**Kick-off: battery cargo drone with a 15 m weighing sling**

Mountain farms, hut keepers and line builders need supplies carried where no vehicle goes. They want an electric multirotor that lifts a load on a 15 m line, tells the pilot what it weighs, and rides to the site in a small truck. We plan 400 a year.

**Targets**
- Payload 85 kg. Own mass 65 kg with battery and sling.
- Hover at full load for 0.11 h on 18 kW. Static thrust 270 kgf, for gusts and climbing.
- 52 V nominal, to suit the chargers customers already own.
- With rotors turning it fits a clearing 4 m square. Height at most 1.1 m.
- Packed for the truck it takes at most 1.9 by 1.2 m of floor.
- One person readies and packs it without tools. No push or pull exceeds 150 N, lifting apart, and nothing lifted in doing so weighs over 17 kg; the truck has its own lift. It stands by itself on level ground at every stage, battery in or out.
- It must refuse to start if it has been readied wrongly.
- It works in rain and dust, and takes a 3 g landing with the hook empty.
- Works cost: 12,000 dollars at most, battery included.

**Who makes it**
We are a mid-sized drone maker with a machine shop, sheet-metal work, a paint line, a composites room, printers, and assembly and test halls. Around us are the usual suppliers: forges, foundries for sand, wax and pressure casting, plastic and rubber moulders, extruders, tube benders, spinners, stampers, gear cutters, welders, board assemblers, and catalogue houses for motors, cells, sensors and hardware.

Please come back with a layout, the sums behind it, and a frank list of what falls short.

**Design reasoning**

**What 85 kg on the hook asks of each arm**

My first mass list comes to about 76.6 kg without the leads. Some 21 m of supply lead at 0.12 kg/m add 2.5 kg, and the other leads about 0.5. That makes 79.6 kg, not 65, so I size everything for a take-off mass of 164.6 kg. With four lifting points, each carries 164.6 x 9.81 / 4 = 404 N in hover and 270 x 9.81 / 4 = 662 N at full thrust.

**Eight rotors inside a 4 m clearing**

Eight single rotors in a ring could be 1.12 m across within 4 m. Their discs total 7.9 m², so the ideal hover power is 1,615^1.5 / √(2 x 1.225 x 7.9) = 14.8 kW. At 70% for blades and drives that is 21.1 kW, over the limit, and it takes eight arms to pack.

Coaxial pairs on four arms allow rotors of 1,575 mm. The axes stand 1,165 mm from the centre, so neighbours are 1,648 mm apart and the tips clear by 73 mm. The eight discs total 15.6 m², for an ideal 10.5 kW. The lower rotors work in the upper ones' wake, for which I add 22%; at the same 70% that is 18.3 kW. Per motor I estimate 14.5 N m at 1,370 rpm: 8 x 14.5 x 143 = 16.6 kW at the shafts, about 18.4 kW from the battery, 0.4 over the limit. The price is low rotors, half a metre above the ground. The scanning radar therefore bars a start while anyone is near; that it also sees someone crouching by a rotor is to be tested.

**Motors, blades and the pack**

Direct-drive outrunners need no gearbox. The chosen one gives 20 N m lastingly and 48 at peak. Hover needs 14.5 and full thrust about 24, so full thrust is for moments only.

The pack is 52 V and 47 Ah, 2.44 kWh. I estimate 16.9 kg, in proportion to a 41 Ah pack of 14.7 kg. That one holds 2.13 kWh, which leaves no sensible reserve when 0.11 h of hover takes 2.02. Hover draws some 350 A of the 450 A it gives lastingly. Full thrust takes about 100 A a motor, 800 A in all, which it gives for 5 s.

We need 6,400 blades a year. Carbon lay-up would be stiffer, but the cost aim decides for moulded glass-filled nylon, PA6-GF30. Each blade turns on a 14 mm bush clamped by an M8 bolt, so it folds for packing and spin straightens it. In hover its shank bears an estimated 28 MPa. Nylon creeps, and softens when wet, so soaked blades must be spun to set their life before release. Motor bases, bells and controller cases, 3,200 a year of each, are die-cast and then machined where bearings, magnets or screws sit.

**Getting 3.2 m into a truck**

Arms that come off would leave four loose pods to carry. Hinged arms stay on. The joint lies 475 mm from the centre and folds 125 degrees. The front arms fold back. The rear hinges are rolled 20 degrees, so the rear arms go in first and pass beneath.

The rotors' lever on the joint is 690 mm: 662 N x 0.69 = 457 N m at full thrust. One lever at mid-height, pressing the 88 mm joint ring together, would need 457 / 0.044 = 10.4 kN, and the hand effort to match. I use two, above and below. Each clamps with 5 kN in a line 55 mm from the axis where it crosses the faces, and there the castings butt on each other. Rigid faces then stay shut to 2 x 5 kN x 55 mm = 550 N m. With the castings' give I estimate 515, or 460 at the low end of the setting.

Each hook draws on a roller, whose eccentric pin sets the clamp force. The hook's flank flattens towards a crest and passes it by 2 degrees, so the pull holds the lever shut. I estimate 100 N at the lever's tip, between 67 and 126 with friction. A plunger locks each lever, and another holds the arm spread or folded.

Root and collar are investment castings in A356, treated to T6 and milled at the joint. Milling 1,600 of each from solid would waste most of the metal, against the cost aim.

**Arm and frame**

The arm is a bought carbon tube, 60 mm outside and 55 inside. At the collar's mouth it sees 662 x 0.595 = 394 N m, or 63 MPa. At the 30 mm openings for the leads, top and bottom, it sees 153 N m and about 58 MPa before the holes' local peak.

The frame is four closed-box extrusions, 76 mm high, joined by extruded corner nodes. A moulded carbon shell could be lighter, but means hand work on every aircraft; cost decides for aluminium 6061-T6. Closed boxes resist twist where open channels would not; the side beams are milled open only beyond the battery bay. At the root's flange the moment is 662 x 0.84 = 556 N m, which puts up to 4.9 kN on the worst M6 screw of a rolled rear flange.

**Standing up while half packed**

With both rear arms folded forward and the battery out, I estimate the centre of mass 320 mm ahead of the middle. Upright legs on the same beams would let the skids bear only to 156 mm, unless long tips stuck out. Splaying the legs 23 degrees fore and aft carries that point out to 355 mm. That alone would leave 35 mm, and a forward push of 150 N at the levers' height takes 150 x 0.78 / (62.7 x 9.81) = 190 mm. So each skid has a front tip, a 6 mm aluminium bar bolted to its outside, which bears to 540 mm. The skids are bent 36 mm aluminium tube, in cast sockets on two square beams.

A 3 g landing puts 79.6 x 9.81 x 3 / 4 = 586 N on each leg. In the leg beam that is 586 x 0.23 = 135 N m, or 37 MPa at its bolt holes. The leg itself sees more: with the load where the skid's bend begins, and no help from the crossbars, 586 x 0.193 = 113 N m at its socket, or 84 MPa.

**A load that swings and is weighed**

The sling hangs on two crossed pins and swings 30 degrees each way, so a swinging load doesn't bend its stem. Below them come a stem, a 500 kg load cell in a pot, and a swivel hook rated for 200 kg. The stem is 18 mm thick and clears its channel by 2.4 mm with both pins at full swing; at 22 mm it would clear by only 0.4. The rope is 15 m of 10 mm polyethylene. A channel and two bent tubes carry the load up to the side beams.

**Leads through a folding joint**

The supply and signal leads run inside root and tube; only the short phase leads lie outside it, between controllers and motors. Folding draws up to 150 mm of each lead, and loose turns in the tube hold at least that. Each arm has its own plug. The controllers sit on a nylon saddle near the motors, in the rotors' air, and push onto plugs.

A Hall switch under each hook sees its magnet only when joint and lever are shut. All eight must report before the motors can start. Each start then begins with a slow, weak turn of every rotor; a blade still strapped blocks it, and the motors stop. An O-ring seals each joint, the bearings are 6003-2RS, sealed on both sides, the hub board is potted, and rain drains through the hollow motor shafts.

**Build and service**

1. Build and balance the motors.
2. Dowel and screw the frame together; fit trays, supply and landing gear.
3. Hang the sling, lay the frame's leads and close the nose.
4. Bond collars and mounts to the tubes, pull the leads, and fit motors, saddles and controllers.
5. Screw the arm roots to the frame, hang the arms and set each eccentric.
6. Fit the blades by hand of rotation; slide in the battery.

A controller comes off with four screws and its two plugs.

**Check against the brief**

- Payload 85 kg on 15 m, weighed: met by the ratings of hook, cell and rope. At full thrust it pulls like 85 x 270 / 164.6 = 139 kg, against 200 kg, 500 kg and 50 kN. The channel with its tubes, and the lift, are to be tested.
- Own mass 65 kg: missed, about 79.6 kg. I see no cheap cure; will the buyer take it?
- 18 kW: missed, estimated 18.4, to be tested. To meet it, about 2.4 kg must come off, and the changes still to come add weight. 52 V: met.
- 0.11 h: to be tested. At 18.4 kW it uses 2.02 of 2.44 kWh and lands with about a sixth left.
- Thrust 270 kgf: to be tested, and for 5 s at a time. Longer climbs have only what 450 A give, about 164.6 x (450 / 354)^(2/3) = 193 kgf; the buyer must say whether that is enough.
- Clearing: met, 3.22 m square. Height: met, 975 mm.
- Packed floor: about 1,615 by 1,030 mm with blades strapped, to be confirmed on the first aircraft. The skids' front tips take up to 97 mm of the 1,030, and may reach 170 mm farther at most.
- No tools: met, as levers, plungers, straps and the battery's catch are worked by hand. 150 N: estimated 126 at worst for the levers, to be tested, as is the pull that frees the pack from its contacts. Heaviest lift: the pack, estimated 16.9 kg. That is only 0.1 under the limit, so its maker must confirm that 2.44 kWh weigh no more.
- Standing at every stage: to be tested. The estimate leaves 220 mm on level ground, of which a push of 150 N takes 190; on a slope there is less, and on soft ground too, where the front tips' 6 mm edges sink in.
- Refusing a wrong start: missed in part. Open arms and levers are seen, and a blade still strapped blocks the first turn, both to be tested; a plunger that hasn't dropped is not seen, nor is a battery catch that hasn't snapped shut. Each plunger and the catch need a switch, whose place and leads are to be worked out.
- Rain, dust and the 3 g landing: to be tested.
- Cost: not costed. Moulded blades, castings and extruded beams serve it, but the whole parts list must be priced before release.

Weak spots: at the low clamp setting the joint has almost nothing over 457 N m, and steering may speed one arm up from full thrust's 1,760 rpm to 1,900, for 457 x (1,900 / 1,760)² = 533 N m, more than the joint holds. The upper latches must stand higher, how far to be worked out; the lower ones must stay, as the rear blades bend up close beneath them. Root and collar grow and come in two hands, and the first joint must be pulled to 533 N m with a feeler at the lower butts. The lower blades pass the front legs by about 16 mm, and by 5 when wind bends a slow blade down. The front legs must move back, as far as a bending test of the blades asks, and the skids' front tips must reach forward by as much more. Letting go of a snagged line is missed: the hook opens by hand only, and the line could pull the aircraft down. It needs a hook that the pilot can release by radio; its catch, its supply and how the pot passes it are to be worked out. The model that follows doesn't have the higher latches, the front legs farther back with their longer tips, the plungers' and the catch's switches or the radio hook, and each holds up its release.

design.py (build123d, millimetres) builds the pieces and their assembly, and ends with product, the parts list, where each made piece names the folder of its shop programs. Its other words: bodies: what moves as one, the first standing still; joins: how the copies of a body hold; joints: a tree, each at 0 in the pose drawn; stops: copies that meet at the end of a range; cables: drawn only; order: each copy with the way it comes from, and how far; show: about six seconds of the product at work; beside: lies by the product; carries: the load of its use; yearly: how many are made in a year; spec: the ratings, loads, sizes and flows of such a product; drives: what moves each axis; tools: tool points with their payload; balances: it walks, flies, swims or balances. Part 1 of 5:

FILE: design.py
"""Heavy-lift cargo drone: four folding arms, eight coaxial rotors and a weighing sling. The nose points to -y."""
import functools
import math
from collections import defaultdict
from typing import NamedTuple

from build123d import *


# ---- layout
ARM_R = 1165  # centre to a rotor axis
ROTOR_D = 1575  # 62 inch
HEIGHT = 975
FRONT_Z, REAR_Z = 705, 655  # arm axes above the ground
ROOT_R, JOINT_R = 325, 475  # centre to the root's flange, and to the folding joint
FOLD = 125  # degrees
DROOP = 20  # the rear hinges are rolled, so that the rear arms fold down under the front ones

# ---- centre frame
BEAM_X = 175  # centre to the backs of the four beams
FRAME_LOW, FRAME_TOP = 600, 754
BEAM_H, BEAM_WALL = 76, 3
SIDE_FLANGE, CROSS_FLANGE, BEAM_SKIN = 38, 25, 2  # closed boxes, which keep the frame stiff in twist
BOX_END, BOX_CORNER, LEDGE = 178, 8, 14  # beyond the battery bay the side beams are milled open; within it a ledge bears the tray
SIDE_INNER = BEAM_X - SIDE_FLANGE
SIDE_TOP = FRAME_LOW + BEAM_H
SIDE_Z, CROSS_Z = FRAME_LOW + BEAM_H / 2, FRAME_TOP - BEAM_H / 2
BEAM_END, TAIL_END = 262, 355
NODE_FACE, NODE_FACE_WALL, NODE_WALL, NODE_RIB = 112, 9, 3, 8
NODE_COLUMNS, NODE_ROWS, DOWEL = (190, 250), (-22, 22), (8, 12)  # four M5 and two dowels at each beam end
NODE_WAY, NODE_WAY_D, NODE_PILOT = 220, 42, 70  # cable windows and the root's pilot bore
SHEET = 2  # trays and plates
BEACON_AT = (245, -133)
TRAY_Z = FRAME_LOW + BEAM_WALL
TRAY_HALF, TRAY_FRONT, TRAY_BACK = 168, -264, -182
BULKHEAD_HALF, BULKHEAD_TOP, BULKHEAD_Z = 134, 674, 650  # the tray's back is bent up against spray
BULKHEAD_WAYS = {"left lamp": -118, "battery": 30, "load cell": 100, "right lamp": 118}
COMPUTER_AT, COMPUTER_HOLES = (-70, -221), (104, 56)
HUB_AT, HUB_SIZE, HUB_HOLES, HUB_LIFT, HUB_T = (66, -222), (120, 74), (114, 32), 6, 2
HUB_CASE, HUB_WALL, HUB_EARS = (125, 79, 17), 2, (135, 44)
HUB_PORTS = ["rear left controllers", "front left controllers", "left beacon", "left computer", "left lamp", "sensor computer", "battery", "payload",
             "low radar", "right computer", "rear radar", "load cell", "right beacon", "right lamp", "rear right controllers", "front right controllers"]
HUB_PITCH, HUB_ROW = 13.2, 28  # sealed sockets, JST JWPF
HUB_SOCKETS = {name: (round(HUB_PITCH * (k // 2 - 3.5), 1), HUB_ROW * (-1) ** k) for k, name in enumerate(HUB_PORTS)}
HUB_INLET = [(-55, 3.5), (-55, -3.5)]  # plus and minus
BATTERY_HALF, BATTERY_FRONT, BATTERY_BACK, BATTERY_TOP = 123, -76, 142, 800
BATTERY_TRAY_SCREWS = [(s * (SIDE_INNER - LEDGE / 2 - 0.5), y) for s in (-1, 1) for y in (-60, 125)]
GUIDE_Y, GUIDE_Z, GUIDE_SCREWS = 29, (606, 740), (19, (612, 664))  # abreast of the battery's centre of mass
CATCH_Y, CATCH_BOLT_X, CATCH_TRAVEL = 162, 17, 12  # battery catch on the rear crossbeam
BUS_Z, BUS_BAR, BUS_CARRIER = (732, 702), (250, 22, 3), (270, 62, 4)  # plus and minus
BUS_STUD_X, STUD_COLLAR, STUD_SPIGOT, BUS_CUPS = 18, 13, 17, (48, 66, 96, 114)
SOCKET_SCREWS = [(x, CROSS_Z + z) for x in (-55, 55) for z in (-18, 18)]
CROSS_WAY_X, CROSS_WAY_Z, GROMMET_D = 150, 734, 8  # hole for the beacon's lead

# ---- nose: rows are (z, front, cheek, side); a cheek is the 45 degree facet, given as |x| + |y|
SHELL = 2.5
CREASE_Z, SEAM_Y, SEAM = 757, -300, 0.3
NOSE_ROWS = [(596, 338, 418, 150), (645, 368, 452, 205), (CREASE_Z, 385, 464, 216), (788, 350, 422, 207), (802, 300, 376, 188)]
TURRET_ROWS = [(786, 343, 405, 164), (842, 262, 324, 100)]
KEEL_ROWS = [(568, 310, 350, 58), (600, 338, 400, 84)]
NOSE_BACK = (120, 128)  # at the crease and at the deck
BAND_BACK, CHIN_BACK, CHIN_HALF = -272, -258.5, 130
TOWER_Y, TOWER_D, TOWER_RING_D, TOWER_RING_H, TOWER_PCD = -195, 90, 126, 17, 64
ANTENNA_AT, ANTENNA_Z, ANTENNA_D, ANTENNA_H = (157, -190), 810, 40, 68
RADAR_Z, RADAR_SIZE, RADAR_EARS, RADAR_SEAT = 704, (104, 88), 62, -360
CAMERA_Z, CAMERA_SIZE, CAMERA_EARS, CAMERA_SEAT = 621, (52, 38), 35, -336
CAP_SCREWS_HIGH, CAP_SCREWS_LOW = (148, 722), (108, 622)  # x, z
HOOD_SCREWS = [(s * x, y) for s in (-1, 1) for x, y in ((84, -260), (112, -161), (196, -240))]
PANEL_DEPTH, HOOD_PANEL = 0.8, [(98, -232), (89, -247), (108, -266), (126, -243)]  # a sunk panel on each cheek of the turret; x, y
KEEL_PANEL, KEEL_VENTS = [(20, 573), (41, 573), (38, 588), (27, 588)], ((-5, 5), 581, (15, 3.5))  # x, z; two slanted slots lie between the panels
CHIN_EAR, TAB_Y = (108, 582), -276
PLUG_Y = -279
TAIL_ROWS, TAIL_Y = [(SIDE_TOP, 87, 232, 171), (716, 78, 214, 162), (748, 52, 160, 124)], 265
TAIL_SCREWS = [(x, y) for x in (-148, 148) for y in (228, 302)]

# ---- landing gear
LEG_D, LEG_WALL, LEG_BEND = 36, 1.5, 80
LEG_LEAN, LEG_SPLAY, FOOT_X = 17, 23, 374
LEG_Y = (-236, 220)  # front and rear leg beam; the legs stand clear of the lower rotors, also when slow blades droop or flap in the wind
LEG_LENGTH = 645
FOOT_RUN, HUMP, HUMP_SLOPE = 304, 74, 40
LEG_BEAM, LEG_BEAM_WALL, LEG_BEAM_END = 45, 2, 158
LEG_BEAM_Z = FRAME_LOW - LEG_BEAM / 2
LEG_BOLT_X, LEG_BOLT_PITCH = 144, 22
SOCKET_D, SOCKET_MOUTH, SOCKET_BOLTS, BOLT_SEAT = 43, 574, (592, 625), 21.4  # along the leg, from the foot
BAR_D, BAR_WALL, BAR_Z, BAR_SHORT = 28, 1.5, (449, 233), 26
TEE_LEG_BOLTS, TEE_BAR_BOLTS, TEE_WALL = (-58, 30), (45, 98), 3
LAMP_AT, LAMP_SIZE, LAMP_BACK, LAMP_FRONT, LAMP_BOLTS = 308, (62, 116), 21, 44, 35
LAMP_BOARD, LAMP_BOARD_Z, LAMP_BOARD_SCREW, LAMP_WAY = (50, 102), 33, 44, (22, 46)
DOWN_RADAR_X, RADAR_BOLTS = -120, 20
TIP_BOLTS, TIP_ENDS, TIP_H, TIP_T = (-340, -240), (-550, -228), (16, 30), 6  # the skids' front tips: y of the bolts and of the ends, height in front and behind, thickness

# ---- sling
HANGER_D, HANGER_WALL, HANGER_BEND = 25, 2.5, 55  # the wall bears the bolts
HANGER_Y, HANGER_Z, HANGER_BOLTS = 115, 457, (618, 656)
HANGER_X = BEAM_X + HANGER_D / 2
CARRIER, CARRIER_WALL, CARRIER_HALF, CARRIER_BOLTS = 50, 3, 205, 13
CARRIER_TOP = HANGER_Z - HANGER_D / 2
ROLL_Z, PITCH_Z, SWING = 426, 404, 30  # the crossed pins
CROSS_W, CROSS_SLOT, PITCH_BOLT = 40, 14, 8
STEM_D, STEM_FLANGE_D = 18, 44
POT_D, POT_TOP, POT_BOTTOM, POT_LID = 96, 324, 234, 14
CELL_TOP, CELL_D, CELL_H = 318, 50, 56
POT_WAY_R = 33
POT_PORT_Z, POT_PORT, POT_VENT = 269, (288, 8), (262, 7)  # bearing and d: a plugged port at the load cell's zero button, and a vent
CARRIER_WINDOW = (34, 417, 41, 18)  # in the front wall: x, z, length, height
ROPE_D, HANK_AT, HANK_R = 10, (160, 150), 27

# ---- folding joint: x runs out along the arm from the joint's faces, the pivot lies at +y
TUBE_D, TUBE_WALL = 60, 2.5
ROOT_LENGTH = JOINT_R - ROOT_R
FLANGE, FLANGE_T, FLANGE_BOLTS = 92, 8, 36
RING_D, RING_LENGTH = 88, 28
PIVOT_Y, PIVOT_D, KNUCKLE_R, KNUCKLE_H, LUG_H, SLOT_FLOOR = 63, 12, 11.5, 24, 50, 43
FOLD_LOCK_R, FOLD_LOCK_BOSS, SECTOR_R = 24, 10, 31  # a plunger beside the pivot locks the arm, out and folded
LEVER_AT, CATCH_AT, LATCH_PIN = (-10, 57), (19, 51), 8  # x, z
CAM_D, CAM_THROW, CAM_JOURNAL, CATCH_LUG_R = 10, 0.5, 12, 11  # the catch pin is an eccentric, which sets the hook's draw
ROLLER_D, ROLLER_BORE, ROLLER_L = 18, 12, 15  # the hook draws on a roller, which turns on the eccentric in a PTFE-lined bush 10 x 12 x 15
LEVER_T, LEVER_GAP, LEVER_LUGS, LEVER_OPEN, LEVER_TAIL = 15, 15.7, 30, 38, 21
SAFETY_R, SAFETY_ANGLE, SAFETY_BOSS = 16, 165, 8.5  # a plunger drops into the tail of the shut lever
COLLAR_LENGTH, COLLAR_LIP, COLLAR_SCREW_X = 95, 4, 28
HALL_X, HALL_D, HALL_L, HALL_TOP = 34, 5, 13, 41  # in the collar, under a magnet in each hook
PLUG_SCREWS, PLUG_SEAT = (-9, 12), 40.5  # x, z; they hold the arm's plug in the root
SEAL_BORE, SEAL_CORD, SEAL_GROOVE, LEAD_IN = 75, 2.5, (3.3, 1.9), 1  # O-ring in the joint face, squeezed 24% when the faces meet
ANTENNA_SHELF, ROD_AT, WHIP_AT = -54, (-122, 0), (-122, 32)  # the antennas stand just outside the lower rotor

# ---- motor pod: the origin is where the rotor axis crosses the arm's
MOUNT_W, MOUNT_H, MOUNT_L, MOUNT_WALL = 66, 90, 76, 3
MOUNT_BOLT_X, MOUNT_BOLT_Z, TUBE_BOLT_X, MOUNT_PORT = 21, 37.5, 12, (27, 39)
FOOT_W, FOOT_LOW, FOOT_WEB, FRONT_FOOT, REAR_FOOT = 73.2, 29, 5, 96, 58
COVER_ROWS = [(-84, 58, 68, 5), (46, 56, 66.5, 5), (66, 49, 66.2, 5), (78, 35, 66, 5)]  # x, half width, half height, corner
COVER_RIB = (-37, 9, 52, 1.2)  # on the lower half of its end: z, width, length, height
BUMPER_TIP, BUMPER_NOTCH = 104, 82
SADDLE_OUT, SADDLE_IN, SADDLE_H, SADDLE_SLOPE, SADDLE_HALF, SADDLE_WEB = -86, -258, 64, 7.5, 44, 21
SADDLE_RIBS, SADDLE_BOLTS = 6, (-138, -206)
ESC_L, ESC_W, ESC_BODY_W, ESC_H, ESC_BODY_H, ESC_WALL, ESC_RIM = 172, 88, 70, 30, 21, 2, 3
ESC_CAP, ESC_FIN_PITCH, ESC_BOLTS = -46, 6.5, [(x, y) for x in (-38, 74) for y in (-39, 39)]
ESC_BOARD, ESC_BOARD_SCREWS = (162, 62, 2), [(x, y) for x in (-38, 74) for y in (-25, 25)]
ESC_POWER, ESC_PHASE = (-62, 6), (68, 12.5)  # x of each socket, and y of its poles
SUPPLY_PLUG, PHASE_PLUG = (22, 24, 6, 36), (16, 38, 3, 29)  # length, width, corner, reach below the lid
TUBE_WAY_X, TUBE_WAY_D = -231, 30  # the supply plugs pass
BLADE_STRAP = (TUBE_D + 7, 20)  # holds the folded blades for carrying; in flight it is wound on the tube, against the saddle

# ---- motor: z runs from the base's face to the blades
CAN_D, CAN_LOW, CAN_TOP, HUB_TOP = 140, 8, 66, 86
FAN_D, FAN_TOP, FAN_VANES, FAN_SCREW_R = 152, 77, 24, 59
MOTOR_PCD, BASE_D = 60, 128
BEARING_BORE, BEARING_D, BEARING_W, BEARING_Z = 17, 35, 10, (4, 37)  # 6003-2RS, sealed on both sides
STATOR_D, STATOR_BORE, STATOR_Z, STACK, SLOTS, POLES = 124, 88, 20, 25, 36, 42
YOKE_D, YOKE_TOP, PILOT_D = 135, 46, 30
TRIM_Z, TRIM_ANGLES = 60, range(10, 360, 90)  # screws round the can's rim, which take the balancing weights
BLADE_PIVOT, BLADE_BOLT, BLADE_ROOT_D, BLADE_ROOT_T, BLADE_FOLD = 36, 8, 36, 14, 90
BLADE_SWING = {"upper": (142, -102), "lower": (130, -106)}  # forward and back, until a blade meets its fellow or the motor
BUSH_D, BUSH_SEATS = 14, (3, 2)  # each blade turns on a bush that is let into the bell and the clamp
ROTOR_Z, CLAMP_Z, CLAMP_T, CLAMP_SEAT = 94, 102.6, 9, 5
BLADE_ROWS = [  # from the pivot: radius, chord, part of the chord ahead of the axis, pitch angle, thickness, squareness
    (6, 29, 0.5, 0, 13.5, 0.45), (22, 33, 0.5, 0, 13.5, 0.45), (40, 39, 0.48, 4, 12.8, 0.55), (60, 51, 0.44, 12, 11.2, 0.75),
    (82, 73, 0.4, 20, 9, 0.95), (106, 96, 0.37, 25, 7, 1), (134, 107, 0.36, 26, 6.4, 1), (168, 104, 0.36, 24.5, 6.4, 1),
    (212, 96, 0.36, 22, 6.4, 1), (270, 85, 0.36, 19.5, 6.4, 1), (345, 72, 0.36, 16.8, 6.4, 1), (430, 60, 0.36, 14.6, 6.4, 1),
    (515, 50, 0.36, 12.8, 6.3, 1), (590, 42, 0.36, 11.5, 5.7, 1), (650, 36, 0.35, 10.6, 4.8, 1), (695, 30, 0.3, 10, 3.8, 1),
    (727, 23, 0.14, 9.6, 2.9, 1), (ROTOR_D / 2 - BLADE_PIVOT, 13, -0.3, 9.3, 1.9, 1)]
GATE_FLAT, SHANK_SKIN, SLOT_W = 1.5, 3.5, 2
SHANK_SLOTS = [(-17.5, 39, 68), (-11.5, 15, 92), (-4, 11, 108), (4, 11, 114), (11.5, 15, 114), (17, 45, 112), (23, 74, 100)]  # y, from and to x: narrow slots under the shank leave deep bars, which cool evenly and bear 28 MPa in hover, 40 at full thrust
EYE_PINS = (12.7, 3, range(45, 316, 30))  # circle, d and bearings of the core pins in the eye
CAMBER, NOSE_HEAVY, TRAILING_EDGE = 0.04, 0.9, 0.8  # the thickness lies well forward, so that the blade neither twists up nor flutters
MOULD_DRAFT, DIE_DRAFT, SHUT_OFF = 1.0, 1.5, 3.5  # the last where steel shuts on steel
BLEND, ROOT_BLEND = 1.3, 0.8  # inside corners of the mouldings: between walls, and at the roots of ribs and bosses

UP, DOWN = (Align.CENTER, Align.CENTER, Align.MIN), (Align.CENTER, Align.CENTER, Align.MAX)
X, Y, Z = Vector(1, 0, 0), Vector(0, 1, 0), Vector(0, 0, 1)
SIDES = (-1, 1)
PITCH = {3: 0.5, 4: 0.7, 5: 0.8, 6: 1.0, 8: 1.25, 10: 1.5, 12: 1.75}


def sin(degrees):
    return math.sin(math.radians(degrees))


def cos(degrees):
    return math.cos(math.radians(degrees))


def tan(degrees):
    return math.tan(math.radians(degrees))


def polar(radius, degrees):
    return radius * cos(degrees), radius * sin(degrees)


def at(point, z_dir=Z, x_dir=None):
    return Location(Plane(origin=point, z_dir=z_dir, x_dir=x_dir))


class Bore(NamedTuple):
    """A drilled hole. tap: the depth of its thread, d being the thread's size; fine: the pitch of a fine thread."""
    at: tuple
    along: Vector
    d: float
    depth: float
    tap: float = 0
    ream: bool = False
    fine: float = 0

    @property
    def pitch(self):
        return self.fine or PITCH[self.d]


def drill(bores):
    sizes = defaultdict(list)
    for b in bores:
        if 0 < b.tap < b.depth:
            sizes[b.d, b.tap].append(at(b.at, b.along))
            sizes[b.d - b.pitch, b.depth].append(at(b.at, b.along))
        else:
            sizes[b.d, b.depth].append(at(b.at, b.along))
    for (d, depth), places in sizes.items():
        with Locations(*places):
            Cylinder(d / 2, depth, align=UP, mode=Mode.SUBTRACT)


def block(xs, ys, zs, mode=Mode.ADD):
    with Locations((sum(xs) / 2, sum(ys) / 2, sum(zs) / 2)):
        Box(abs(xs[1] - xs[0]), abs(ys[1] - ys[0]), abs(zs[1] - zs[0]), mode=mode)


def outline(points, plane=Plane.XY):
    """A face through (u, v) or (u, v, corner radius)."""
    with BuildSketch() as sketch:
        Polygon(*[p[:2] for p in points], align=None)
        for radius in {p[2] for p in points if len(p) > 2}:
            corners = [Vector(p[:2]) for p in points if p[2:] == (radius,)]
            fillet([v for v in sketch.vertices() if any((Vector(v) - c).length < 1e-4 for c in corners)], radius)
    face = sketch.face()
    return plane * (face if face.normal_at().Z > 0 else -face)


def turned(profile, axis=Axis.Z, mode=Mode.ADD):
    """Revolves (radius, z) about Z, or (x, radius) about X."""
    revolve(outline(profile, Plane.XZ), axis, mode=mode)


def pegs(points, along, d, length, draft=MOULD_DRAFT, mode=Mode.ADD):
    """Bosses or core pins, d across at the points, that widen on their way by the draft."""
    with Locations(*[at(point, along) for point in points]):
        Cone(d / 2, d / 2 + length * tan(draft), length, align=UP, mode=mode)


def rounded(plane, width, height, radius):
    return outline([(i * width / 2, j * height / 2, radius) for i, j in ((1, 1), (-1, 1), (-1, -1), (1, -1))], plane)


def pads(places, width, height, radius, length, draft=MOULD_DRAFT, mode=Mode.ADD):
    """Rounded rectangles at the places, which narrow on their way by the draft."""
    with BuildPart() as one:
        extrude(rounded(Plane.XY, width, height, radius), amount=length, dir=Z, taper=draft)
    with Locations(*places):
        add(one.part, mode=mode)


def hexagon(z, flats, height, mode=Mode.ADD):
    extrude(outline([polar(flats / 2 / cos(30), a) for a in range(0, 360, 60)], Plane.XY.offset(z)), height, mode=mode)


def spokes(radius, angles, z, along=Z):
    """Places round the z axis, with their x pointing outward."""
    return [at((*polar(radius, a), z), along, (*polar(1, a), 0)) for a in angles]


def level(points, z):
    return [(x, y, z) for x, y in points]


def mirrored(half):
    """A whole outline from its half at +x."""
    return [*half, *[(-p[0], *p[1:]) for p in reversed(half)]]


# ================================================================ motor and rotor
MOTOR_SCREWS = [polar(MOTOR_PCD / 2, a) for a in (45, 135, 225, 315)]
FAN_SCREWS = [polar(FAN_SCREW_R, a) for a in (90, 210, 330)]
BASE_FLOOR, BASE_LIP, BASE_BOSS, BASE_TOP = 3, 6.5, 14, BEARING_Z[1] + BEARING_W + 3
INLET_R, AIR_INLET, GUARD_LIP, GUARD_PITCH = 54, (11, 28, 4.5), 1.5, 8
BEARING_SEAT = BEARING_D + 0.04  # F7: the outer rings slide in and are bonded; only the inner rings are tight, and the bearings are of clearance C3
POWER_D, SIGNAL_D, LEAD_D, COAX_D = 7, 4, 3, 2  # supply and phase leads are of 10 mm2 in silicone
BASE_BORES = [Bore((x, y, 0), Z, 6, BASE_BOSS, tap=BASE_BOSS) for x, y in MOTOR_SCREWS]
BASE_PROFILE = [
    (BEARING_SEAT / 2 + 0.5, 0), (BASE_D / 2, 0), (BASE_D / 2, BASE_LIP), (62, BASE_LIP), (61.7, BASE_FLOOR), (45.6, BASE_FLOOR), (45.2, STATOR_Z),
    (STATOR_BORE / 2 - 0.03, STATOR_Z), (STATOR_BORE / 2 - 0.03, STATOR_Z + STACK - 0.5), (STATOR_BORE / 2 - 0.5, STATOR_Z + STACK),
    (42, STATOR_Z + STACK), (40.9, BASE_FLOOR), (21.6, BASE_FLOOR), (20.3, BASE_TOP), (15.5, BASE_TOP), (15.5, BASE_TOP - 3),
    (BEARING_SEAT / 2, BASE_TOP - 3), (BEARING_SEAT / 2, 0.5)]


def motor_base_body(profile):
    with BuildPart() as base:
        turned(profile)
        pads(spokes(31.3, range(45, 360, 90), BASE_FLOOR - 0.5), 23, 3.2, 1, BASE_BOSS - 3, DIE_DRAFT)  # ribs
        pegs(level(MOTOR_SCREWS, BASE_BOSS), -Z, 11, BASE_BOSS - 2, DIE_DRAFT)
        pads(spokes(INLET_R, range(0, 360, 36), -2), *AIR_INLET, BASE_FLOOR + 3, -3, Mode.SUBTRACT)  # air inlets; the phase leads pass the inboard one
    return base.part


def make_motor_base():
    with BuildPart() as base:
        add(motor_base_body(BASE_PROFILE))
        drill(BASE_BORES)
    return base.part


def make_lead_guard():
    """Plugs the inboard air inlet, and keeps the three phase leads off its edges."""
    with BuildPart() as guard:
        pads([Pos(0, 0, -2)], AIR_INLET[0] - 0.1, AIR_INLET[1] - 0.1, AIR_INLET[2], BASE_FLOOR + 2, -3)
        split(bisect_by=Plane.XY)
        pads([Pos(0, 0, BASE_FLOOR)], AIR_INLET[0] + 2, AIR_INLET[1] + 2, AIR_INLET[2] + 1, GUARD_LIP, 0)
        pegs([(0, k * GUARD_PITCH, 0) for k in (-1, 0, 1)], Z, POWER_D + 0.05, BASE_FLOOR + GUARD_LIP, mode=Mode.SUBTRACT)
    return guard.part


SHIM = (17.1, 22, 0.3)  # chosen from 0.1 to 0.5 thick, to take up the bearings' end play
HUB_LOW, HUB_BORE, SHAFT_HEAD = BEARING_Z[1] + BEARING_W + SHIM[2], BEARING_BORE - 0.04, (22, 2.5)  # 0.05 tight on the shaft
BELL_BOSS, BELL_BOSS_D, BELL_CEILING, BELL_DECK = 66, 19, HUB_TOP - 3, CAN_TOP - 3.5
BUSH_LOW, BLADE_PIVOTS = HUB_TOP - BUSH_SEATS[0], [(s * BLADE_PIVOT, 0) for s in (1, -1)]
BELL_BORES = [*[Bore((x, y, BUSH_LOW), -Z, BLADE_BOLT, BUSH_LOW - BELL_BOSS, tap=BUSH_LOW - BELL_BOSS) for x, y in BLADE_PIVOTS],
              *[Bore((x, y, CAN_TOP), -Z, 3, 6, tap=6) for x, y in FAN_SCREWS]]
TRIM_BORES = [Bore((*polar(CAN_D / 2, a), TRIM_Z), -Vector(*polar(1, a), 0), 3, 4.5, tap=4.5) for a in TRIM_ANGLES]
BELL_PROFILE = [
    (CAN_D / 2 - 0.5, CAN_LOW), (CAN_D / 2, CAN_LOW + 0.5), (CAN_D / 2, CAN_TOP - 0.5), (CAN_D / 2 - 0.5, CAN_TOP), (50.2, CAN_TOP), (49.6, HUB_TOP - 2), (48, HUB_TOP),
    (SHAFT_HEAD[0] / 2 + 0.25, HUB_TOP), (SHAFT_HEAD[0] / 2 + 0.25, HUB_TOP - SHAFT_HEAD[1]), (HUB_BORE / 2, HUB_TOP - SHAFT_HEAD[1]),
    (HUB_BORE / 2, HUB_LOW), (11.2, HUB_LOW), (12.6, HUB_TOP - 9), (15, BELL_CEILING), (45.6, BELL_CEILING), (47, BELL_CEILING - 1.5), (47.6, BELL_DECK),
    (66.1, BELL_DECK), (66.6, YOKE_TOP), (YOKE_D / 2 + 0.03, YOKE_TOP), (YOKE_D / 2 + 0.03, CAN_LOW + 0.5), (YOKE_D / 2 + 0.5, CAN_LOW)]


def bell_body(profile):
    with BuildPart() as bell:
        turned(profile)
        pads(spokes(30, range(0, 360, 60), BELL_CEILING + 1, -Z), 37.6, 3, 1, 12, DIE_DRAFT)  # ribs
        pegs(level(BLADE_PIVOTS, BELL_BOSS), Z, BELL_BOSS_D, BELL_CEILING + 1 - BELL_BOSS, DIE_DRAFT)
        pads(spokes(58, range(30, 390, 40), BELL_DECK - 1), 11, 28, 4.5, 6.5, -3, Mode.SUBTRACT)  # air outlets under the fan ring
        pegs(level(FAN_SCREWS, CAN_TOP - 6), Z, 7, 4, 3)
    return bell.part


def make_bell():
    with BuildPart() as bell:
        add(bell_body(BELL_PROFILE))
        drill([*BELL_BORES, *TRIM_BORES, *[Bore(p, -Z, BUSH_D, BUSH_SEATS[0]) for p in level(BLADE_PIVOTS, HUB_TOP)]])
    return bell.part


FAN_LID = 2.5


def make_fan_ring():
    with BuildPart() as fan:
        turned([(51, FAN_TOP - FAN_LID), (FAN_D / 2, FAN_TOP - FAN_LID), (FAN_D / 2 - 0.1, FAN_TOP - 1.2), (FAN_D / 2 - 3, FAN_TOP), (51.1, FAN_TOP)])
        vanes = [a for a in range(0, 360, 360 // FAN_VANES) if a % 120 != 90]
        pads(spokes(63, vanes, FAN_TOP - 2, -Z), 17, 2, 0.8, FAN_TOP - 2 - CAN_TOP)
        pegs(level(FAN_SCREWS, CAN_TOP), Z, 7.5, FAN_TOP - 2 - CAN_TOP)
        pegs(level(FAN_SCREWS, CAN_TOP), Z, 3.4, FAN_TOP - CAN_TOP, 0.5, Mode.SUBTRACT)
    return fan.part


SHAFT_END, SHAFT_BORE, CLIP_GROOVE = 0.5, 11, (16.2, 1.1)  # DIN 471 17 x 1


def make_motor_shaft():
    r, head, groove = BEARING_BORE / 2 + 0.005, HUB_TOP - SHAFT_HEAD[1], BEARING_Z[0] - CLIP_GROOVE[1]  # k5
    with BuildPart() as shaft:
        turned([(SHAFT_BORE / 2, SHAFT_END), (r - 0.5, SHAFT_END), (r, SHAFT_END + 0.5), (r, groove), (CLIP_GROOVE[0] / 2, groove), (CLIP_GROOVE[0] / 2, BEARING_Z[0]),
                (r, BEARING_Z[0]), (r, head), (SHAFT_HEAD[0] / 2, head), (SHAFT_HEAD[0] / 2, HUB_TOP), (SHAFT_BORE / 2, HUB_TOP)])
    return shaft.part


SPACER_L, SPACER_D, SPACER_BORE, SPACER_RIM = BEARING_Z[1] - BEARING_Z[0] - BEARING_W, 21, BEARING_BORE + 0.3, (BEARING_D - 1, 1.5)
SPACER_PROFILE = [(SPACER_D / 2, SPACER_L), (SPACER_D / 2, 4 + SPACER_RIM[1]), (SPACER_RIM[0] / 2, 4 + SPACER_RIM[1]), (SPACER_RIM[0] / 2, 4), (SPACER_D / 2, 4), (SPACER_D / 2, 0),
                  (SPACER_BORE / 2, 0), (SPACER_BORE / 2, SPACER_L - 0.7), (SPACER_BORE / 2 + 0.7, SPACER_L)]


def make_bearing_spacer():
    """Stands between the inner rings, so that the shaft is pressed in without loading the balls; its rim centres it until then."""
    with BuildPart() as spacer:
        turned(SPACER_PROFILE)
    return spacer.part


DRAIN_D = 4  # lets out the rain that runs down the hollow shaft
BEARING_COVER_PROFILE = [(DRAIN_D / 2, -3), (PILOT_D / 2 - 0.55, -3), (PILOT_D / 2 - 0.05, -2.5), (PILOT_D / 2 - 0.05, 0), (BEARING_SEAT / 2 + 0.015, 0), (BEARING_SEAT / 2 + 0.015, BEARING_Z[0] - 0.5),
                         (BEARING_SEAT / 2 - 0.485, BEARING_Z[0]), (13, BEARING_Z[0]), (13, -1), (DRAIN_D / 2, -1)]


def make_bearing_cover():
    with BuildPart() as cover:
        turned(BEARING_COVER_PROFILE)
    return cover.part


CLAMP_W, CLAMP_HEAD_D, CLAMP_WINDOW = 36, 15, (36, 18)


def make_blade_clamp():
    with BuildPart() as clamp:
        with BuildSketch():
            SlotCenterToCenter(2 * BLADE_PIVOT, CLAMP_W)
        extrude(amount=CLAMP_T)
        chamfer(clamp.edges().group_by(Axis.Z)[-1], 3)
        with BuildSketch():
            SlotOverall(*CLAMP_WINDOW)
        extrude(amount=CLAMP_T, mode=Mode.SUBTRACT)
        with Locations(*level(BLADE_PIVOTS, CLAMP_T)):
            CounterBoreHole(BUSH_BORE / 2, CLAMP_HEAD_D / 2, CLAMP_T - CLAMP_SEAT)
        drill([Bore(p, Z, BUSH_D, BUSH_SEATS[1]) for p in level(BLADE_PIVOTS, 0)])
    return clamp.part


BUSH_L, BUSH_BORE, BUSH_R = CLAMP_Z + BUSH_SEATS[1] - BUSH_LOW, 8.4, BUSH_D / 2 - 0.02
BUSH_PROFILE = [(BUSH_R - 0.3, BUSH_L), (BUSH_R, BUSH_L - 0.3), (BUSH_R, 0.3), (BUSH_R - 0.3, 0), (BUSH_BORE / 2, 0), (BUSH_BORE / 2, BUSH_L)]


def make_blade_bush():
    """The bolt clamps it between bell and clamp with 12 kN; it takes the blade's pull in its two seats."""
    with BuildPart() as bush:
        turned(BUSH_PROFILE)
    return bush.part


def blade_point(row, angle, thick=1):
    """A point of the aerofoil: the angle runs from the leading edge (0) over the top to the trailing edge (180)."""
    x, chord, ahead, pitch, thickness, square = row
    u, taper = (1 - cos(angle)) / 2, NOSE_HEAVY * (square - 0.45) / 0.55
    half = thickness / 2 * math.copysign(abs(sin(angle)) ** square, sin(angle)) * (1 + taper * cos(angle)) / (1 + 0.32 * taper**2)
    half += TRAILING_EDGE / 2 * u**4 * math.tanh(8 * sin(angle))  # left blunt, so that the mould fills
    v, w = (ahead - u) * chord, CAMBER * chord * (4 * u * (1 - u) - 0.8) * taper / NOSE_HEAVY + thick * half
    return Vector(x, v * cos(pitch) - w * sin(pitch), v * sin(pitch) + w * cos(pitch))


@functools.cache
def aerofoil():
    with BuildPart() as foil:
        loft([Face(Wire(Edge.make_spline([blade_point(row, a) for a in range(270, 630, 15)], periodic=True, parameters=list(range(25))))) for row in BLADE_ROWS])
    return foil.part


@functools.cache
def make_blade_ccw():
    """The two of a rotor are weighed and matched to 1 g."""
    r, t = BLADE_ROOT_D / 2, BLADE_ROOT_T / 2
    with BuildPart() as slots:
        for y, start, end in SHANK_SLOTS:
            pads([at(((start + end) / 2, y, -t - 6), Z, X)], end - start, SLOT_W + 0.4, 0.9, 2 * t + 6, 0.6)
        add(Pos(0, 0, -SHANK_SKIN) * aerofoil(), mode=Mode.INTERSECT)
    with BuildPart() as blade:
        add(aerofoil())
        turned([(0, -t), (r - 0.3, -t), (r, 0), (r - 0.3, t), (0, t)])
        Cylinder(BUSH_D / 2 + 0.1, BLADE_ROOT_T, mode=Mode.SUBTRACT)
        add(slots.part, mode=Mode.SUBTRACT)
        pegs([(*polar(EYE_PINS[0], a), t - SHANK_SKIN) for a in EYE_PINS[2]], -Z, EYE_PINS[1], 2 * t - SHANK_SKIN, mode=Mode.SUBTRACT)
        split(bisect_by=Plane.YZ.offset(GATE_FLAT - r))  # flat for the gate
    return blade.part


def make_blade_cw():
    with BuildPart() as blade:
        add(mirror(make_blade_ccw(), Plane.XZ, mode=Mode.PRIVATE))
    return blade.part


# ================================================================ speed controller
ESC_CEILING = ESC_BODY_H - ESC_WALL
ESC_LID = (ESC_L - 2, ESC_BODY_W - 1, 2)
ESC_FINS = [x for k in range(21) if (x := ESC_L / 2 - 2 - k * ESC_FIN_PITCH) > ESC_CAP + 4 and all(abs(x - b) > 5.2 for b, _ in ESC_BOLTS)]
ESC_CASE_BORES = [Bore((x, y, ESC_CEILING - 1), Z, 3, 9, tap=7.2) for x, y in ESC_BOARD_SCREWS]
ESC_WINDOWS = [(x, length + 0.6, width + 0.6, corner) for x, (length, width, corner, _) in ((ESC_POWER[0], SUPPLY_PLUG), (ESC_PHASE[0], PHASE_PLUG))]
ESC_BOARD_Z = ESC_CEILING - 1 - ESC_BOARD[2]  # the face with the parts


@functools.cache
def esc_room():
    with BuildPart() as room:
        pads([Pos()], ESC_LID[0] + 0.4, ESC_LID[1] + 0.4, 4, ESC_LID[2], 3)
        pads([Pos()], ESC_L - 5, ESC_BODY_W - 2 * ESC_WALL, 3, ESC_CEILING, DIE_DRAFT)
        pads([Pos((ESC_CAP - ESC_L / 2) / 2, 0, ESC_CEILING - 1)], ESC_L / 2 + ESC_CAP - 8, ESC_BODY_W - 8, 3, ESC_H - 3 - ESC_CEILING, 10)
        pegs(level(ESC_BOARD_SCREWS, ESC_CEILING - 1), Z, 7, 1, 5, Mode.SUBTRACT)
    return room.part


@functools.cache
def esc_casting():
    with BuildPart() as case:
        pads([Pos()], ESC_L + 2, ESC_W, 4, ESC_RIM, 3)
        pads([Pos()], ESC_L, ESC_BODY_W + 0.4, 4, ESC_BODY_H, DIE_DRAFT)
        cap = Plane(((ESC_CAP - ESC_L / 2) / 2, 0, 1))
        loft([rounded(cap.offset(z), ESC_L / 2 + ESC_CAP + 0.6 - less, ESC_BODY_W + 2 - 1.5 * less, 4) for z, less in ((0, 0), (ESC_BODY_H, 1.2), (ESC_H - 3, 5))], ruled=True)
        pads([Pos(x, 0, 1) for x in ESC_FINS], 2.4, ESC_W - 1, 0.8, ESC_H - 1, 1)
        pegs(level(ESC_BOARD_SCREWS, ESC_H - 0.5), -Z, 7, ESC_H - ESC_BODY_H + 0.5, DIE_DRAFT)
        pegs(level(ESC_BOLTS, 0), Z, 4.5, ESC_RIM, 2, Mode.SUBTRACT)
        add(esc_room(), mode=Mode.SUBTRACT)
    return case.part


def make_controller_case():
    with BuildPart() as case:
        add(esc_casting())
        drill(ESC_CASE_BORES)
    return case.part


def make_controller_lid():
    with BuildPart() as lid:
        extrude(rounded(Plane.XY, *ESC_LID[:2], 4), ESC_LID[2])
        extrude([rounded(Plane((x, 0, 0)), *size) for x, *size in ESC_WINDOWS], ESC_LID[2], mode=Mode.SUBTRACT)  # the two sockets are sealed in them
    return lid.part


def make_controller_board():
    with BuildPart() as board:
        extrude(rounded(Plane.XY, *ESC_BOARD[:2], 3), ESC_BOARD[2])
        drill([Bore((x, y, 0), Z, 3.2, ESC_BOARD[2]) for x, y in ESC_BOARD_SCREWS])
    return board.part


THERMAL_PAD = (103, 60, 1.25, 18)  # length, width, free thickness, x; a soft gap filler of 6 W/m K behind the power switches, which the board squeezes by 20%


def make_thermal_pad():
    with BuildPart() as sheet:
        extrude(rounded(Plane.XY, *THERMAL_PAD[:2], 3), THERMAL_PAD[2])
    return sheet.part


# ================================================================ arm
def arm_plane(y):
    """Sketches in x and z, at that y, facing +y."""
    return Plane(origin=(0, y, 0), x_dir=X, z_dir=Y)


def side_view(points, y):
    return outline([(p[0], -p[1], *p[2:]) for p in points], arm_plane(y))


def latch_cheeks(side, points, centre=None, radius=0):
    """A cheek above the joint and one below it, on that side of the levers."""
    y = LEVER_GAP / 2 if side > 0 else -LEVER_LUGS / 2
    for s in SIDES:
        extrude(side_view([(x, s * z, *corner) for x, z, *corner in points], y), CHEEK)
        if centre:
            with Locations(at((centre[0], y, s * centre[1]), Y)):
                Cylinder(radius, CHEEK, align=UP)


LUG_GAP, CAST_STOCK, PIN_SEAT = KNUCKLE_H + 2.1, 0.4, LATCH_PIN + 0.05
FOLD_LOCK_Y, SAFETY_AT = PIVOT_Y + FOLD_LOCK_R, tuple(a + b for a, b in zip(LEVER_AT, polar(SAFETY_R, SAFETY_ANGLE)))
CHEEK = (LEVER_LUGS - LEVER_GAP) / 2
BUTT_TOP = CATCH_AT[1] + CAM_THROW + CATCH_LUG_R  # up to here the cheeks of root and collar butt on each other, bare and flush with the joint's faces, so that each latch clamps in its own line
CHEEK_RIB = (-60, 48)  # x of its toe and z of its top: each cheek of the root runs out in a rib, which leads the hook's pull into the barrel
FLANGE_HOLES = [(y, z) for y in (-FLANGE_BOLTS, FLANGE_BOLTS) for z in (-FLANGE_BOLTS, FLANGE_BOLTS)]
ROOT_MOUTH, LIP_BORE, TUBE_SEAT = 69, TUBE_D - 6, TUBE_D + 0.2
ROOT_BORE = [(-ROOT_LENGTH - 6, 0), (-ROOT_LENGTH - 6, 31.5), (-74, 31.5), (-68, ROOT_MOUTH / 2), (3, ROOT_MOUTH / 2), (3, 0)]
ROOT_PIN_BORES = [Bore((0, PIVOT_Y, LUG_H / 2), -Z, PIVOT_D, LUG_H, ream=True), *[Bore((LEVER_AT[0], -LEVER_LUGS / 2, s * LEVER_AT[1]), Y, PIN_SEAT, LEVER_LUGS, ream=True) for s in SIDES]]
FLANGE_BORES = [Bore((-ROOT_LENGTH, y, z), X, 6.6, FLANGE_T) for y, z in FLANGE_HOLES]
PLUG_BORES = [Bore((PLUG_SCREWS[0], -RING_D / 2, s * PLUG_SCREWS[1]), Y, d, depth) for s in SIDES for d, depth in ((7, RING_D / 2 - PLUG_SEAT), (3.4, 15))]
PLUNGER_BORES = [*[Bore((SAFETY_AT[0], j * LEVER_LUGS / 2, s * SAFETY_AT[1]), -j * Y, 8, CHEEK, tap=CHEEK, fine=1) for s in SIDES for j in SIDES],
                 *[Bore((0, FOLD_LOCK_Y, s * LUG_H / 2), -s * Z, 12, (LUG_H - LUG_GAP) / 2, tap=(LUG_H - LUG_GAP) / 2, fine=1.5) for s in SIDES]]  # the root serves either way up


def lead_in(x, inward, d):
    """A chamfer at the mouth of a bore along x, for a tube to enter or the leads to slide over."""
    turned([(x, 0), (x, d / 2 + LEAD_IN), (x + inward * LEAD_IN, d / 2), (x + inward * LEAD_IN, 0)], Axis.X, Mode.SUBTRACT)


def arm_root_body(stock=0.0):
    back = -ROOT_LENGTH
    with BuildPart() as root:
        turned([(back - 3 - stock, 0), (back - 3 - stock, NODE_PILOT / 2 - 0.05 + stock), (back + 1, NODE_PILOT / 2 - 0.05 + stock), (back + 1, 40), (back + 18, 40), (back + 21, 35), (-78, 35), (-72, 38),
                (-RING_LENGTH - 3, 38), (-RING_LENGTH, RING_D / 2), (stock, RING_D / 2), (stock, 0)], Axis.X)
        extrude(rounded(Plane.YZ.offset(back - stock), FLANGE, FLANGE, 10), FLANGE_T + stock)
        for z in (-LUG_H / 2, LUG_GAP / 2 - CAST_STOCK):
            with BuildSketch(Plane.XY.offset(z)):
                with Locations((0, FOLD_LOCK_Y)):
                    Circle(FOLD_LOCK_BOSS)
                with Locations((0, PIVOT_Y)):
                    Circle(KNUCKLE_R)
                Polygon((-42, 15), (0, 15), (0, PIVOT_Y - KNUCKLE_R), (FOLD_LOCK_BOSS, PIVOT_Y), (FOLD_LOCK_BOSS, FOLD_LOCK_Y), (-FOLD_LOCK_BOSS, FOLD_LOCK_Y), (-FOLD_LOCK_BOSS - 2, PIVOT_Y + 4), (-42, 30), align=None)
            extrude(amount=(LUG_H - LUG_GAP) / 2 + CAST_STOCK)
        (x, z), r = SAFETY_AT, SAFETY_BOSS
        for side in SIDES:
            latch_cheeks(side, [(-24, 38), (stock, 38), (stock, BUTT_TOP), (LEVER_AT[0] + 9.5 * cos(65), LEVER_AT[1] + 9.5 * sin(65)), (LEVER_AT[0] - 9.5 * cos(13), LEVER_AT[1] + 9.5 * sin(13))], LEVER_AT, 9.5)
            latch_cheeks(side, [(CHEEK_RIB[0], 34), (LEVER_AT[0], 34), (LEVER_AT[0], LEVER_AT[1] + 9), (x + r * cos(70), z + r * sin(70) - 0.2), (x - r, z), (x - r, CHEEK_RIB[1])], SAFETY_AT, r)  # they run back to the safety plungers
        turned(ROOT_BORE, Axis.X, Mode.SUBTRACT)
    return root.part


def make_arm_root():
    with BuildPart() as root:
        add(arm_root_body())
        block((-50, 15), (SLOT_FLOOR, FOLD_LOCK_Y + FOLD_LOCK_BOSS), (-LUG_GAP / 2, LUG_GAP / 2), Mode.SUBTRACT)  # the fork; its floor stops the collar's heel
        drill([*ROOT_PIN_BORES, *FLANGE_BORES, *PLUG_BORES, *PLUNGER_BORES])
        turned([(x, SEAL_BORE / 2 + r) for x, r in ((0, 0), (-SEAL_GROOVE[1], 0), (-SEAL_GROOVE[1], SEAL_GROOVE[0]), (0, SEAL_GROOVE[0]))], Axis.X, Mode.SUBTRACT)
        lead_in(0, -1, ROOT_MOUTH)
    return root.part


HEEL_ANGLE = 180 + math.degrees(math.asin((PIVOT_Y - SLOT_FLOOR) / SECTOR_R)) - FOLD
COLLAR_STEP_D, CAM_AXIS = 76, (CATCH_AT[0], CATCH_AT[1] + CAM_THROW)
LOCK_HOLES = [(x, PIVOT_Y + y) for x, y in (polar(FOLD_LOCK_R, 90 - angle) for angle in (0, FOLD))]
KNUCKLE_BORES = [Bore((0, PIVOT_Y, KNUCKLE_H / 2), -Z, PIVOT_D + 0.05, KNUCKLE_H, ream=True), *[Bore(p, -Z, 6.2, KNUCKLE_H) for p in level(LOCK_HOLES, KNUCKLE_H / 2)]]

CAM_BORES = [Bore((CAM_AXIS[0], j * LEVER_LUGS / 2, s * CAM_AXIS[1]), -j * Y, d, CHEEK, ream=True) for s in SIDES for j, d in zip(SIDES, (LATCH_PIN, CAM_JOURNAL))]
TUBE_BORES = [*[Bore((COLLAR_SCREW_X, s * COLLAR_STEP_D / 2 * cos(45), COLLAR_STEP_D / 2 * sin(45) * -s), Vector(0, -s * cos(45), s * sin(45)), 5, 9, tap=9) for s in SIDES],
              *[Bore((HALL_X, 0, s * COLLAR_STEP_D / 2), -s * Z, HALL_D + 0.1, 9) for s in SIDES]]  # they run on through the tube's wall


def arm_collar_body(stock=0.0):
    bore, x, r = TUBE_SEAT / 2 - stock, CAM_AXIS[0], CATCH_LUG_R
    with BuildPart() as collar:
        turned([(-stock, 0), (-stock, RING_D / 2), (11, RING_D / 2), (14, COLLAR_STEP_D / 2), (38, COLLAR_STEP_D / 2), (42, 33.5), (COLLAR_LENGTH - 1, 33.5), (COLLAR_LENGTH, 32.5), (COLLAR_LENGTH, 0)], Axis.X)
        with BuildSketch():
            with Locations((0, PIVOT_Y)):
                Circle(KNUCKLE_R)
            with BuildLine():
                rim = CenterArc((0, PIVOT_Y), SECTOR_R, 0, HEEL_ANGLE)
                heel = Vector(polar(PIVOT_Y - SLOT_FLOOR, 270 - FOLD)) + Y * PIVOT_Y  # folded, it lies flat on the fork's floor
                Polyline(rim @ 1, heel, (0, PIVOT_Y), (0, 25), (SECTOR_R + 3, 25), rim @ 0)
            make_face()
        extrude(amount=KNUCKLE_H / 2 + CAST_STOCK, both=True)
        for side in SIDES:
            latch_cheeks(side, [(-stock, 34), (x + r + 7, 34), (x + r - 3, BUTT_TOP, r), (-stock, BUTT_TOP)])
        turned([(-2, 0), (-2, LIP_BORE / 2), (COLLAR_LIP, LIP_BORE / 2), (COLLAR_LIP, bore), (COLLAR_LENGTH + 1, bore), (COLLAR_LENGTH + 1, 0)], Axis.X, Mode.SUBTRACT)
    return collar.part


def make_arm_collar():
    with BuildPart() as collar:
        add(arm_collar_body())
        for s in SIDES:
            block((-20, 40), (SLOT_FLOOR, PIVOT_Y + SECTOR_R), (s * KNUCKLE_H / 2, s * KNUCKLE_H), Mode.SUBTRACT)  # the knuckle's faces
        drill([*KNUCKLE_BORES, *CAM_BORES, *TUBE_BORES])
        lead_in(0, 1, LIP_BORE)
        lead_in(COLLAR_LENGTH, -1, TUBE_SEAT)
    return collar.part


SLEEVE_HEAD, SLEEVE_L, SLEEVE_THREAD = (18, 4), LUG_H - 0.3, (14, 18)


def make_pivot_sleeve():
    r = PIVOT_D / 2 - 0.015
    with BuildPart() as sleeve:
        turned([(0, -SLEEVE_L), (r - 0.5, -SLEEVE_L), (r, 0.5 - SLEEVE_L), (r, 0), (SLEEVE_HEAD[0] / 2, 0), (SLEEVE_HEAD[0] / 2, SLEEVE_HEAD[1]), (0, SLEEVE_HEAD[1])])
        drill([Bore((0, 0, -SLEEVE_L), Z, 6, SLEEVE_THREAD[1], tap=SLEEVE_THREAD[0])])
    return sleeve.part


CAM_HEAD, CAM_STUD = (13, 4), 10  # across the flats and high; the M6 end
CAM_NECK, CAM_END = LEVER_LUGS / 2 - 0.5, LEVER_LUGS / 2 + CAM_STUD
CAM_BACK = -LEVER_LUGS / 2 - 0.3


def make_latch_pin():
    """The catch, along z. With the faces held shut it is turned until the hook just nips the roller, then 30 degrees on with the lever open: the hook clamps with 5 kN, and the lever shuts with about 100 N at its tip. The nut locks it on its cheek."""
    with BuildPart() as pin:
        hexagon(CAM_BACK - CAM_HEAD[1], *CAM_HEAD)
        turned([(0, CAM_BACK), (CAM_JOURNAL / 2 - 0.02, CAM_BACK), (CAM_JOURNAL / 2 - 0.02, -LEVER_GAP / 2), (LATCH_PIN / 2 - 0.02, -LEVER_GAP / 2), (LATCH_PIN / 2 - 0.02, CAM_NECK),
                (3, CAM_NECK), (3, CAM_END - 0.6), (2.4, CAM_END), (0, CAM_END)])
        with Locations((CAM_THROW, 0, 0)):
            Cylinder(CAM_D / 2 - 0.01, LEVER_GAP)  # f7, ground
    return pin.part


ROLLER_PROFILE = [(ROLLER_D / 2 - 0.2, ROLLER_L), (ROLLER_D / 2, ROLLER_L - 0.2), (ROLLER_D / 2, 0.2), (ROLLER_D / 2 - 0.2, 0),
                  (ROLLER_BORE / 2 + 0.3, 0), (ROLLER_BORE / 2, 0.8), (ROLLER_BORE / 2, ROLLER_L - 0.8), (ROLLER_BORE / 2 + 0.3, ROLLER_L)]


def make_latch_roller():
    """Its bore is H7, and the bush is pressed in."""
    with BuildPart() as roller:
        turned(ROLLER_PROFILE)
    return roller.part


def make_roller_bush():
    bore, outside = CAM_D / 2, ROLLER_BORE / 2 + 0.02  # 0.04 tight in the roller
    with BuildPart() as bush:
        turned([(bore + 0.2, 0), (outside - 0.2, 0), (outside, 0.6), (outside, ROLLER_L - 0.6), (outside - 0.2, ROLLER_L), (bore + 0.2, ROLLER_L), (bore, ROLLER_L - 0.2), (bore, 0.2)])
    return bush.part


CATCH = Vector(CATCH_AT) - Vector(LEVER_AT)
CATCH_ANGLE = math.degrees(math.atan2(CATCH.Y, CATCH.X))
LEVER_BORE, HOOK_LOW_Y, HOOK_TOOTH_Y, HOOK_BACK_Y = LATCH_PIN + 0.05, -15, -18, 16.5  # the pivot is greased
HOOK_GRIP, HOOK_PLAY = 0.04, 0.2  # with the eccentric at mid-range; once that is set, the hook is strained by 0.25
HOOK_PATH_R, HOOK_MOUTH = 60, 20  # radius of the roller's way through the notch, and the flare of its mouth in degrees
HOOK_DRAW, HOOK_PAST, HOOK_SPARE = 11, 2, 0.7  # degrees of the lever: up to the crest, on until the plunger drops, and on to the notch's end
LEVER_BORES = [Bore((0, 0, LEVER_T), -Z, LEVER_BORE, LEVER_T, ream=True), Bore((*polar(SAFETY_R, SAFETY_ANGLE), LEVER_T), -Z, 4.1, LEVER_T)]
MAGNET_BORE = Bore((HALL_X - LEVER_AT[0], HOOK_LOW_Y, LEVER_T / 2), Y, 6.1, 3)


def lever_blank():
    """The lever lies in x and y, with its pivot at the origin. Its tip turns up for a finger; its tail stops it on the root, and the safety plunger rides on it."""
    start, stop = SAFETY_ANGLE - LEVER_OPEN - 7, 180 + math.degrees(math.asin((LEVER_AT[1] - RING_D / 2) / LEVER_TAIL)) - LEVER_OPEN
    with BuildSketch() as blank:
        with BuildLine():
            tail = CenterArc((0, 0), LEVER_TAIL, start, stop - start)
            Polyline(tail @ 1, (-6, -7), (0, -9), (9, -9), (20, -4.5), (31, HOOK_TOOTH_Y), (38.5, HOOK_TOOTH_Y), (40, HOOK_LOW_Y), (50, HOOK_LOW_Y), (55, -4))
            ThreePointArc((55, -4), (84, -7), (116, -22))
            Polyline((116, -22), (126, -22), (150, -10), (148, -5.5), (124, -15.5))
            ThreePointArc((124, -15.5), (70, 10), (22, HOOK_BACK_Y))
            Line((22, HOOK_BACK_Y), tail @ 0)
        make_face()
    return blank.sketch


def lever_notch():
    """The flank is an arc that is a little flatter than a circle round the pivot. It draws the roller in ever more gently, and passes its crest just before the lever is down, so that the arm's pull can't open it."""
    radius, width, crest = CATCH.length - HOOK_GRIP - HOOK_PLAY, ROLLER_D + 2 * HOOK_PLAY, CATCH_ANGLE - HOOK_PAST
    share = radius / HOOK_PATH_R
    with BuildSketch() as notch:
        with BuildLine(mode=Mode.PRIVATE):
            path = CenterArc(polar(radius - HOOK_PATH_R, crest), HOOK_PATH_R, crest - share * HOOK_DRAW, share * (HOOK_DRAW + HOOK_PAST + HOOK_SPARE))
        SlotArc(path, width)
        with BuildLine(mode=Mode.PRIVATE):
            mouth = PolarLine(path @ 0, ROLLER_D / 2, crest - share * HOOK_DRAW - 90 + HOOK_MOUTH)
        SlotArc(mouth, width)
    return notch.sketch


def make_latch_lever():
    with BuildPart() as lever:
        extrude(lever_blank(), LEVER_T, dir=Z)
        extrude(lever_notch(), LEVER_T, dir=Z, mode=Mode.SUBTRACT)
        drill([*LEVER_BORES, MAGNET_BORE])
    return lever.part


SHELF_END, SHELF_HALF = ROD_AT[0] + 15, 44
SHELF_UPRIGHT = [(-SHELF_HALF, -52 + SHEET), (SHELF_HALF, -52 + SHEET), (SHELF_HALF, -28, 3), (30, -28), (18, -42), (-18, -42), (-30, -28), (-SHELF_HALF, -28, 3)]  # y, z
SHELF_START = FLANGE_T - ROOT_LENGTH
SHELF_FLAT = [(SHELF_START + 2 * SHEET, -SHELF_HALF), (SHELF_END - 10, -SHELF_HALF, 8), (SHELF_END, -12, 8), (SHELF_END, 12, 8), (SHELF_END - 10, SHELF_HALF, 8), (SHELF_START + 2 * SHEET, SHELF_HALF)]


def bend(point, along, inside, length):
    """A quarter bend of the sheet, one thickness in radius, about the line from the point; inside: the quadrant's two directions."""
    a, b = inside
    start = Vector(point)
    section = Face(Wire.make_polygon([start + a * SHEET, start + a * 2 * SHEET, start + a * 2 * SHEET + along * length, start + a * SHEET + along * length]))
    revolve(section, Axis(start, a.cross(b)), 90)


def make_antenna_shelf():
    with BuildPart() as shelf:
        extrude(outline(SHELF_UPRIGHT, Plane.YZ.offset(SHELF_START)), SHEET)
        extrude(outline(SHELF_FLAT, Plane.XY.offset(ANTENNA_SHELF)), SHEET)
        bend((SHELF_START + 2 * SHEET, -SHELF_HALF, ANTENNA_SHELF + 2 * SHEET), Y, (-X, -Z), 2 * SHELF_HALF)
        drill([*[Bore((SHELF_START, s * FLANGE_BOLTS, -FLANGE_BOLTS), X, 6.6, SHEET) for s in SIDES], *[Bore((x, y, ANTENNA_SHELF), Z, 8.5, SHEET) for x, y in (ROD_AT, WHIP_AT)]])
    return shelf.part


MOUNT_PORTS = [(i * MOUNT_PORT[0], j * MOUNT_PORT[1]) for i in SIDES for j in SIDES]
MOUNT_CROSS_BOLTS = [(i * MOUNT_BOLT_X, j * MOUNT_BOLT_Z) for j in SIDES for i in SIDES]
MOUNT_BORES = [*[Bore((x, -MOUNT_W / 2, z), Y, 5.5, MOUNT_W) for x, z in [*MOUNT_CROSS_BOLTS, (-TUBE_BOLT_X, 0), (TUBE_BOLT_X, 0)]],
               *[Bore((MOUNT_L / 2, y, z), -X, 4, 12.5, tap=10) for y, z in MOUNT_PORTS]]


def mount_section(stock=0.0):
    """An extrusion along the arm, in y and z; the tube's seat is bored and the flanks are milled."""
    inner, top = MOUNT_W / 2 - MOUNT_WALL, MOUNT_H / 2 - MOUNT_WALL
    with BuildSketch() as section:
        Rectangle(MOUNT_W + 2 * stock, MOUNT_H)
        chamfer(section.vertices(), 1 + stock)
        Circle(TUBE_SEAT / 2 - stock, mode=Mode.SUBTRACT)
        with BuildSketch(mode=Mode.SUBTRACT) as voids:
            with Locations((0, (top + 22) / 2), (0, -(top + 22) / 2)):
                Rectangle(2 * inner, top - 22)
            Circle(TUBE_D / 2 + MOUNT_WALL, mode=Mode.SUBTRACT)
            with Locations(*[(y * 1.1, z * 1.05) for y, z in MOUNT_PORTS]):
                RectangleRounded(14, 15, 4, mode=Mode.SUBTRACT)
            fillet(voids.vertices().filter_by(lambda v: abs(v.Y) < 23 or abs(v.Y) > top - 0.1), 1)
    return section.sketch


def make_motor_mount():
    with BuildPart() as mount:
        extrude(Plane.YZ * mount_section(), MOUNT_L / 2, both=True)
        drill(MOUNT_BORES)
    return mount.part


def foot_section(top, stock=0.0):
    """A channel that straddles the mount and stands on its shoulders, in y and z; it is milled to the mount's width."""
    inner = MOUNT_W / 2 + 0.1
    return outline(mirrored([(FOOT_W / 2, top, 2), (FOOT_W / 2, FOOT_LOW), (inner - stock, FOOT_LOW), (inner - stock, MOUNT_H / 2 - stock), (inner - 4.5, MOUNT_H / 2 - stock), (inner - 4.5, MOUNT_H / 2 + 2), (inner, MOUNT_H / 2 + 4.5), (inner, top - FOOT_WEB, 1.5)]))


def foot_bores(top):
    return [*[Bore((x, y, top), -Z, 6.6, FOOT_WEB) for x, y in MOTOR_SCREWS], *[Bore((s * MOUNT_BOLT_X, -FOOT_W / 2, MOUNT_BOLT_Z), Y, 5.5, FOOT_W) for s in SIDES]]


def motor_foot(top):
    with BuildPart() as foot:
        extrude(Plane.YZ * foot_section(top), MOUNT_L / 2, both=True)
        drill([*foot_bores(top), Bore((0, 0, top), -Z, PILOT_D, FOOT_WEB)])
    return foot.part


def make_tall_foot():
    return motor_foot(FRONT_FOOT)


def make_short_foot():
    return motor_foot(REAR_FOOT)


def port_bosses(outer, reach, tied=False):
    """Four sunk screw seats that stand on the end of the motor mount."""
    with BuildPart() as bosses:
        pegs([(MOUNT_L / 2, y, z) for y, z in MOUNT_PORTS], X, 12, reach)
        if tied:
            pads([at((MOUNT_L / 2, y + math.copysign(7, y), z), X, Y) for y, z in MOUNT_PORTS], 7, 5, 1, reach, -MOULD_DRAFT)
        add(outer, mode=Mode.INTERSECT)
    return bosses.part


def port_pins(reach):
    with BuildPart() as pins:
        pegs([(MOUNT_L / 2 + 3, y, z) for y, z in MOUNT_PORTS], X, 8.2, reach)
        pegs([(MOUNT_L / 2, y, z) for y, z in MOUNT_PORTS], X, 4.5, 3.5)
    return pins.part
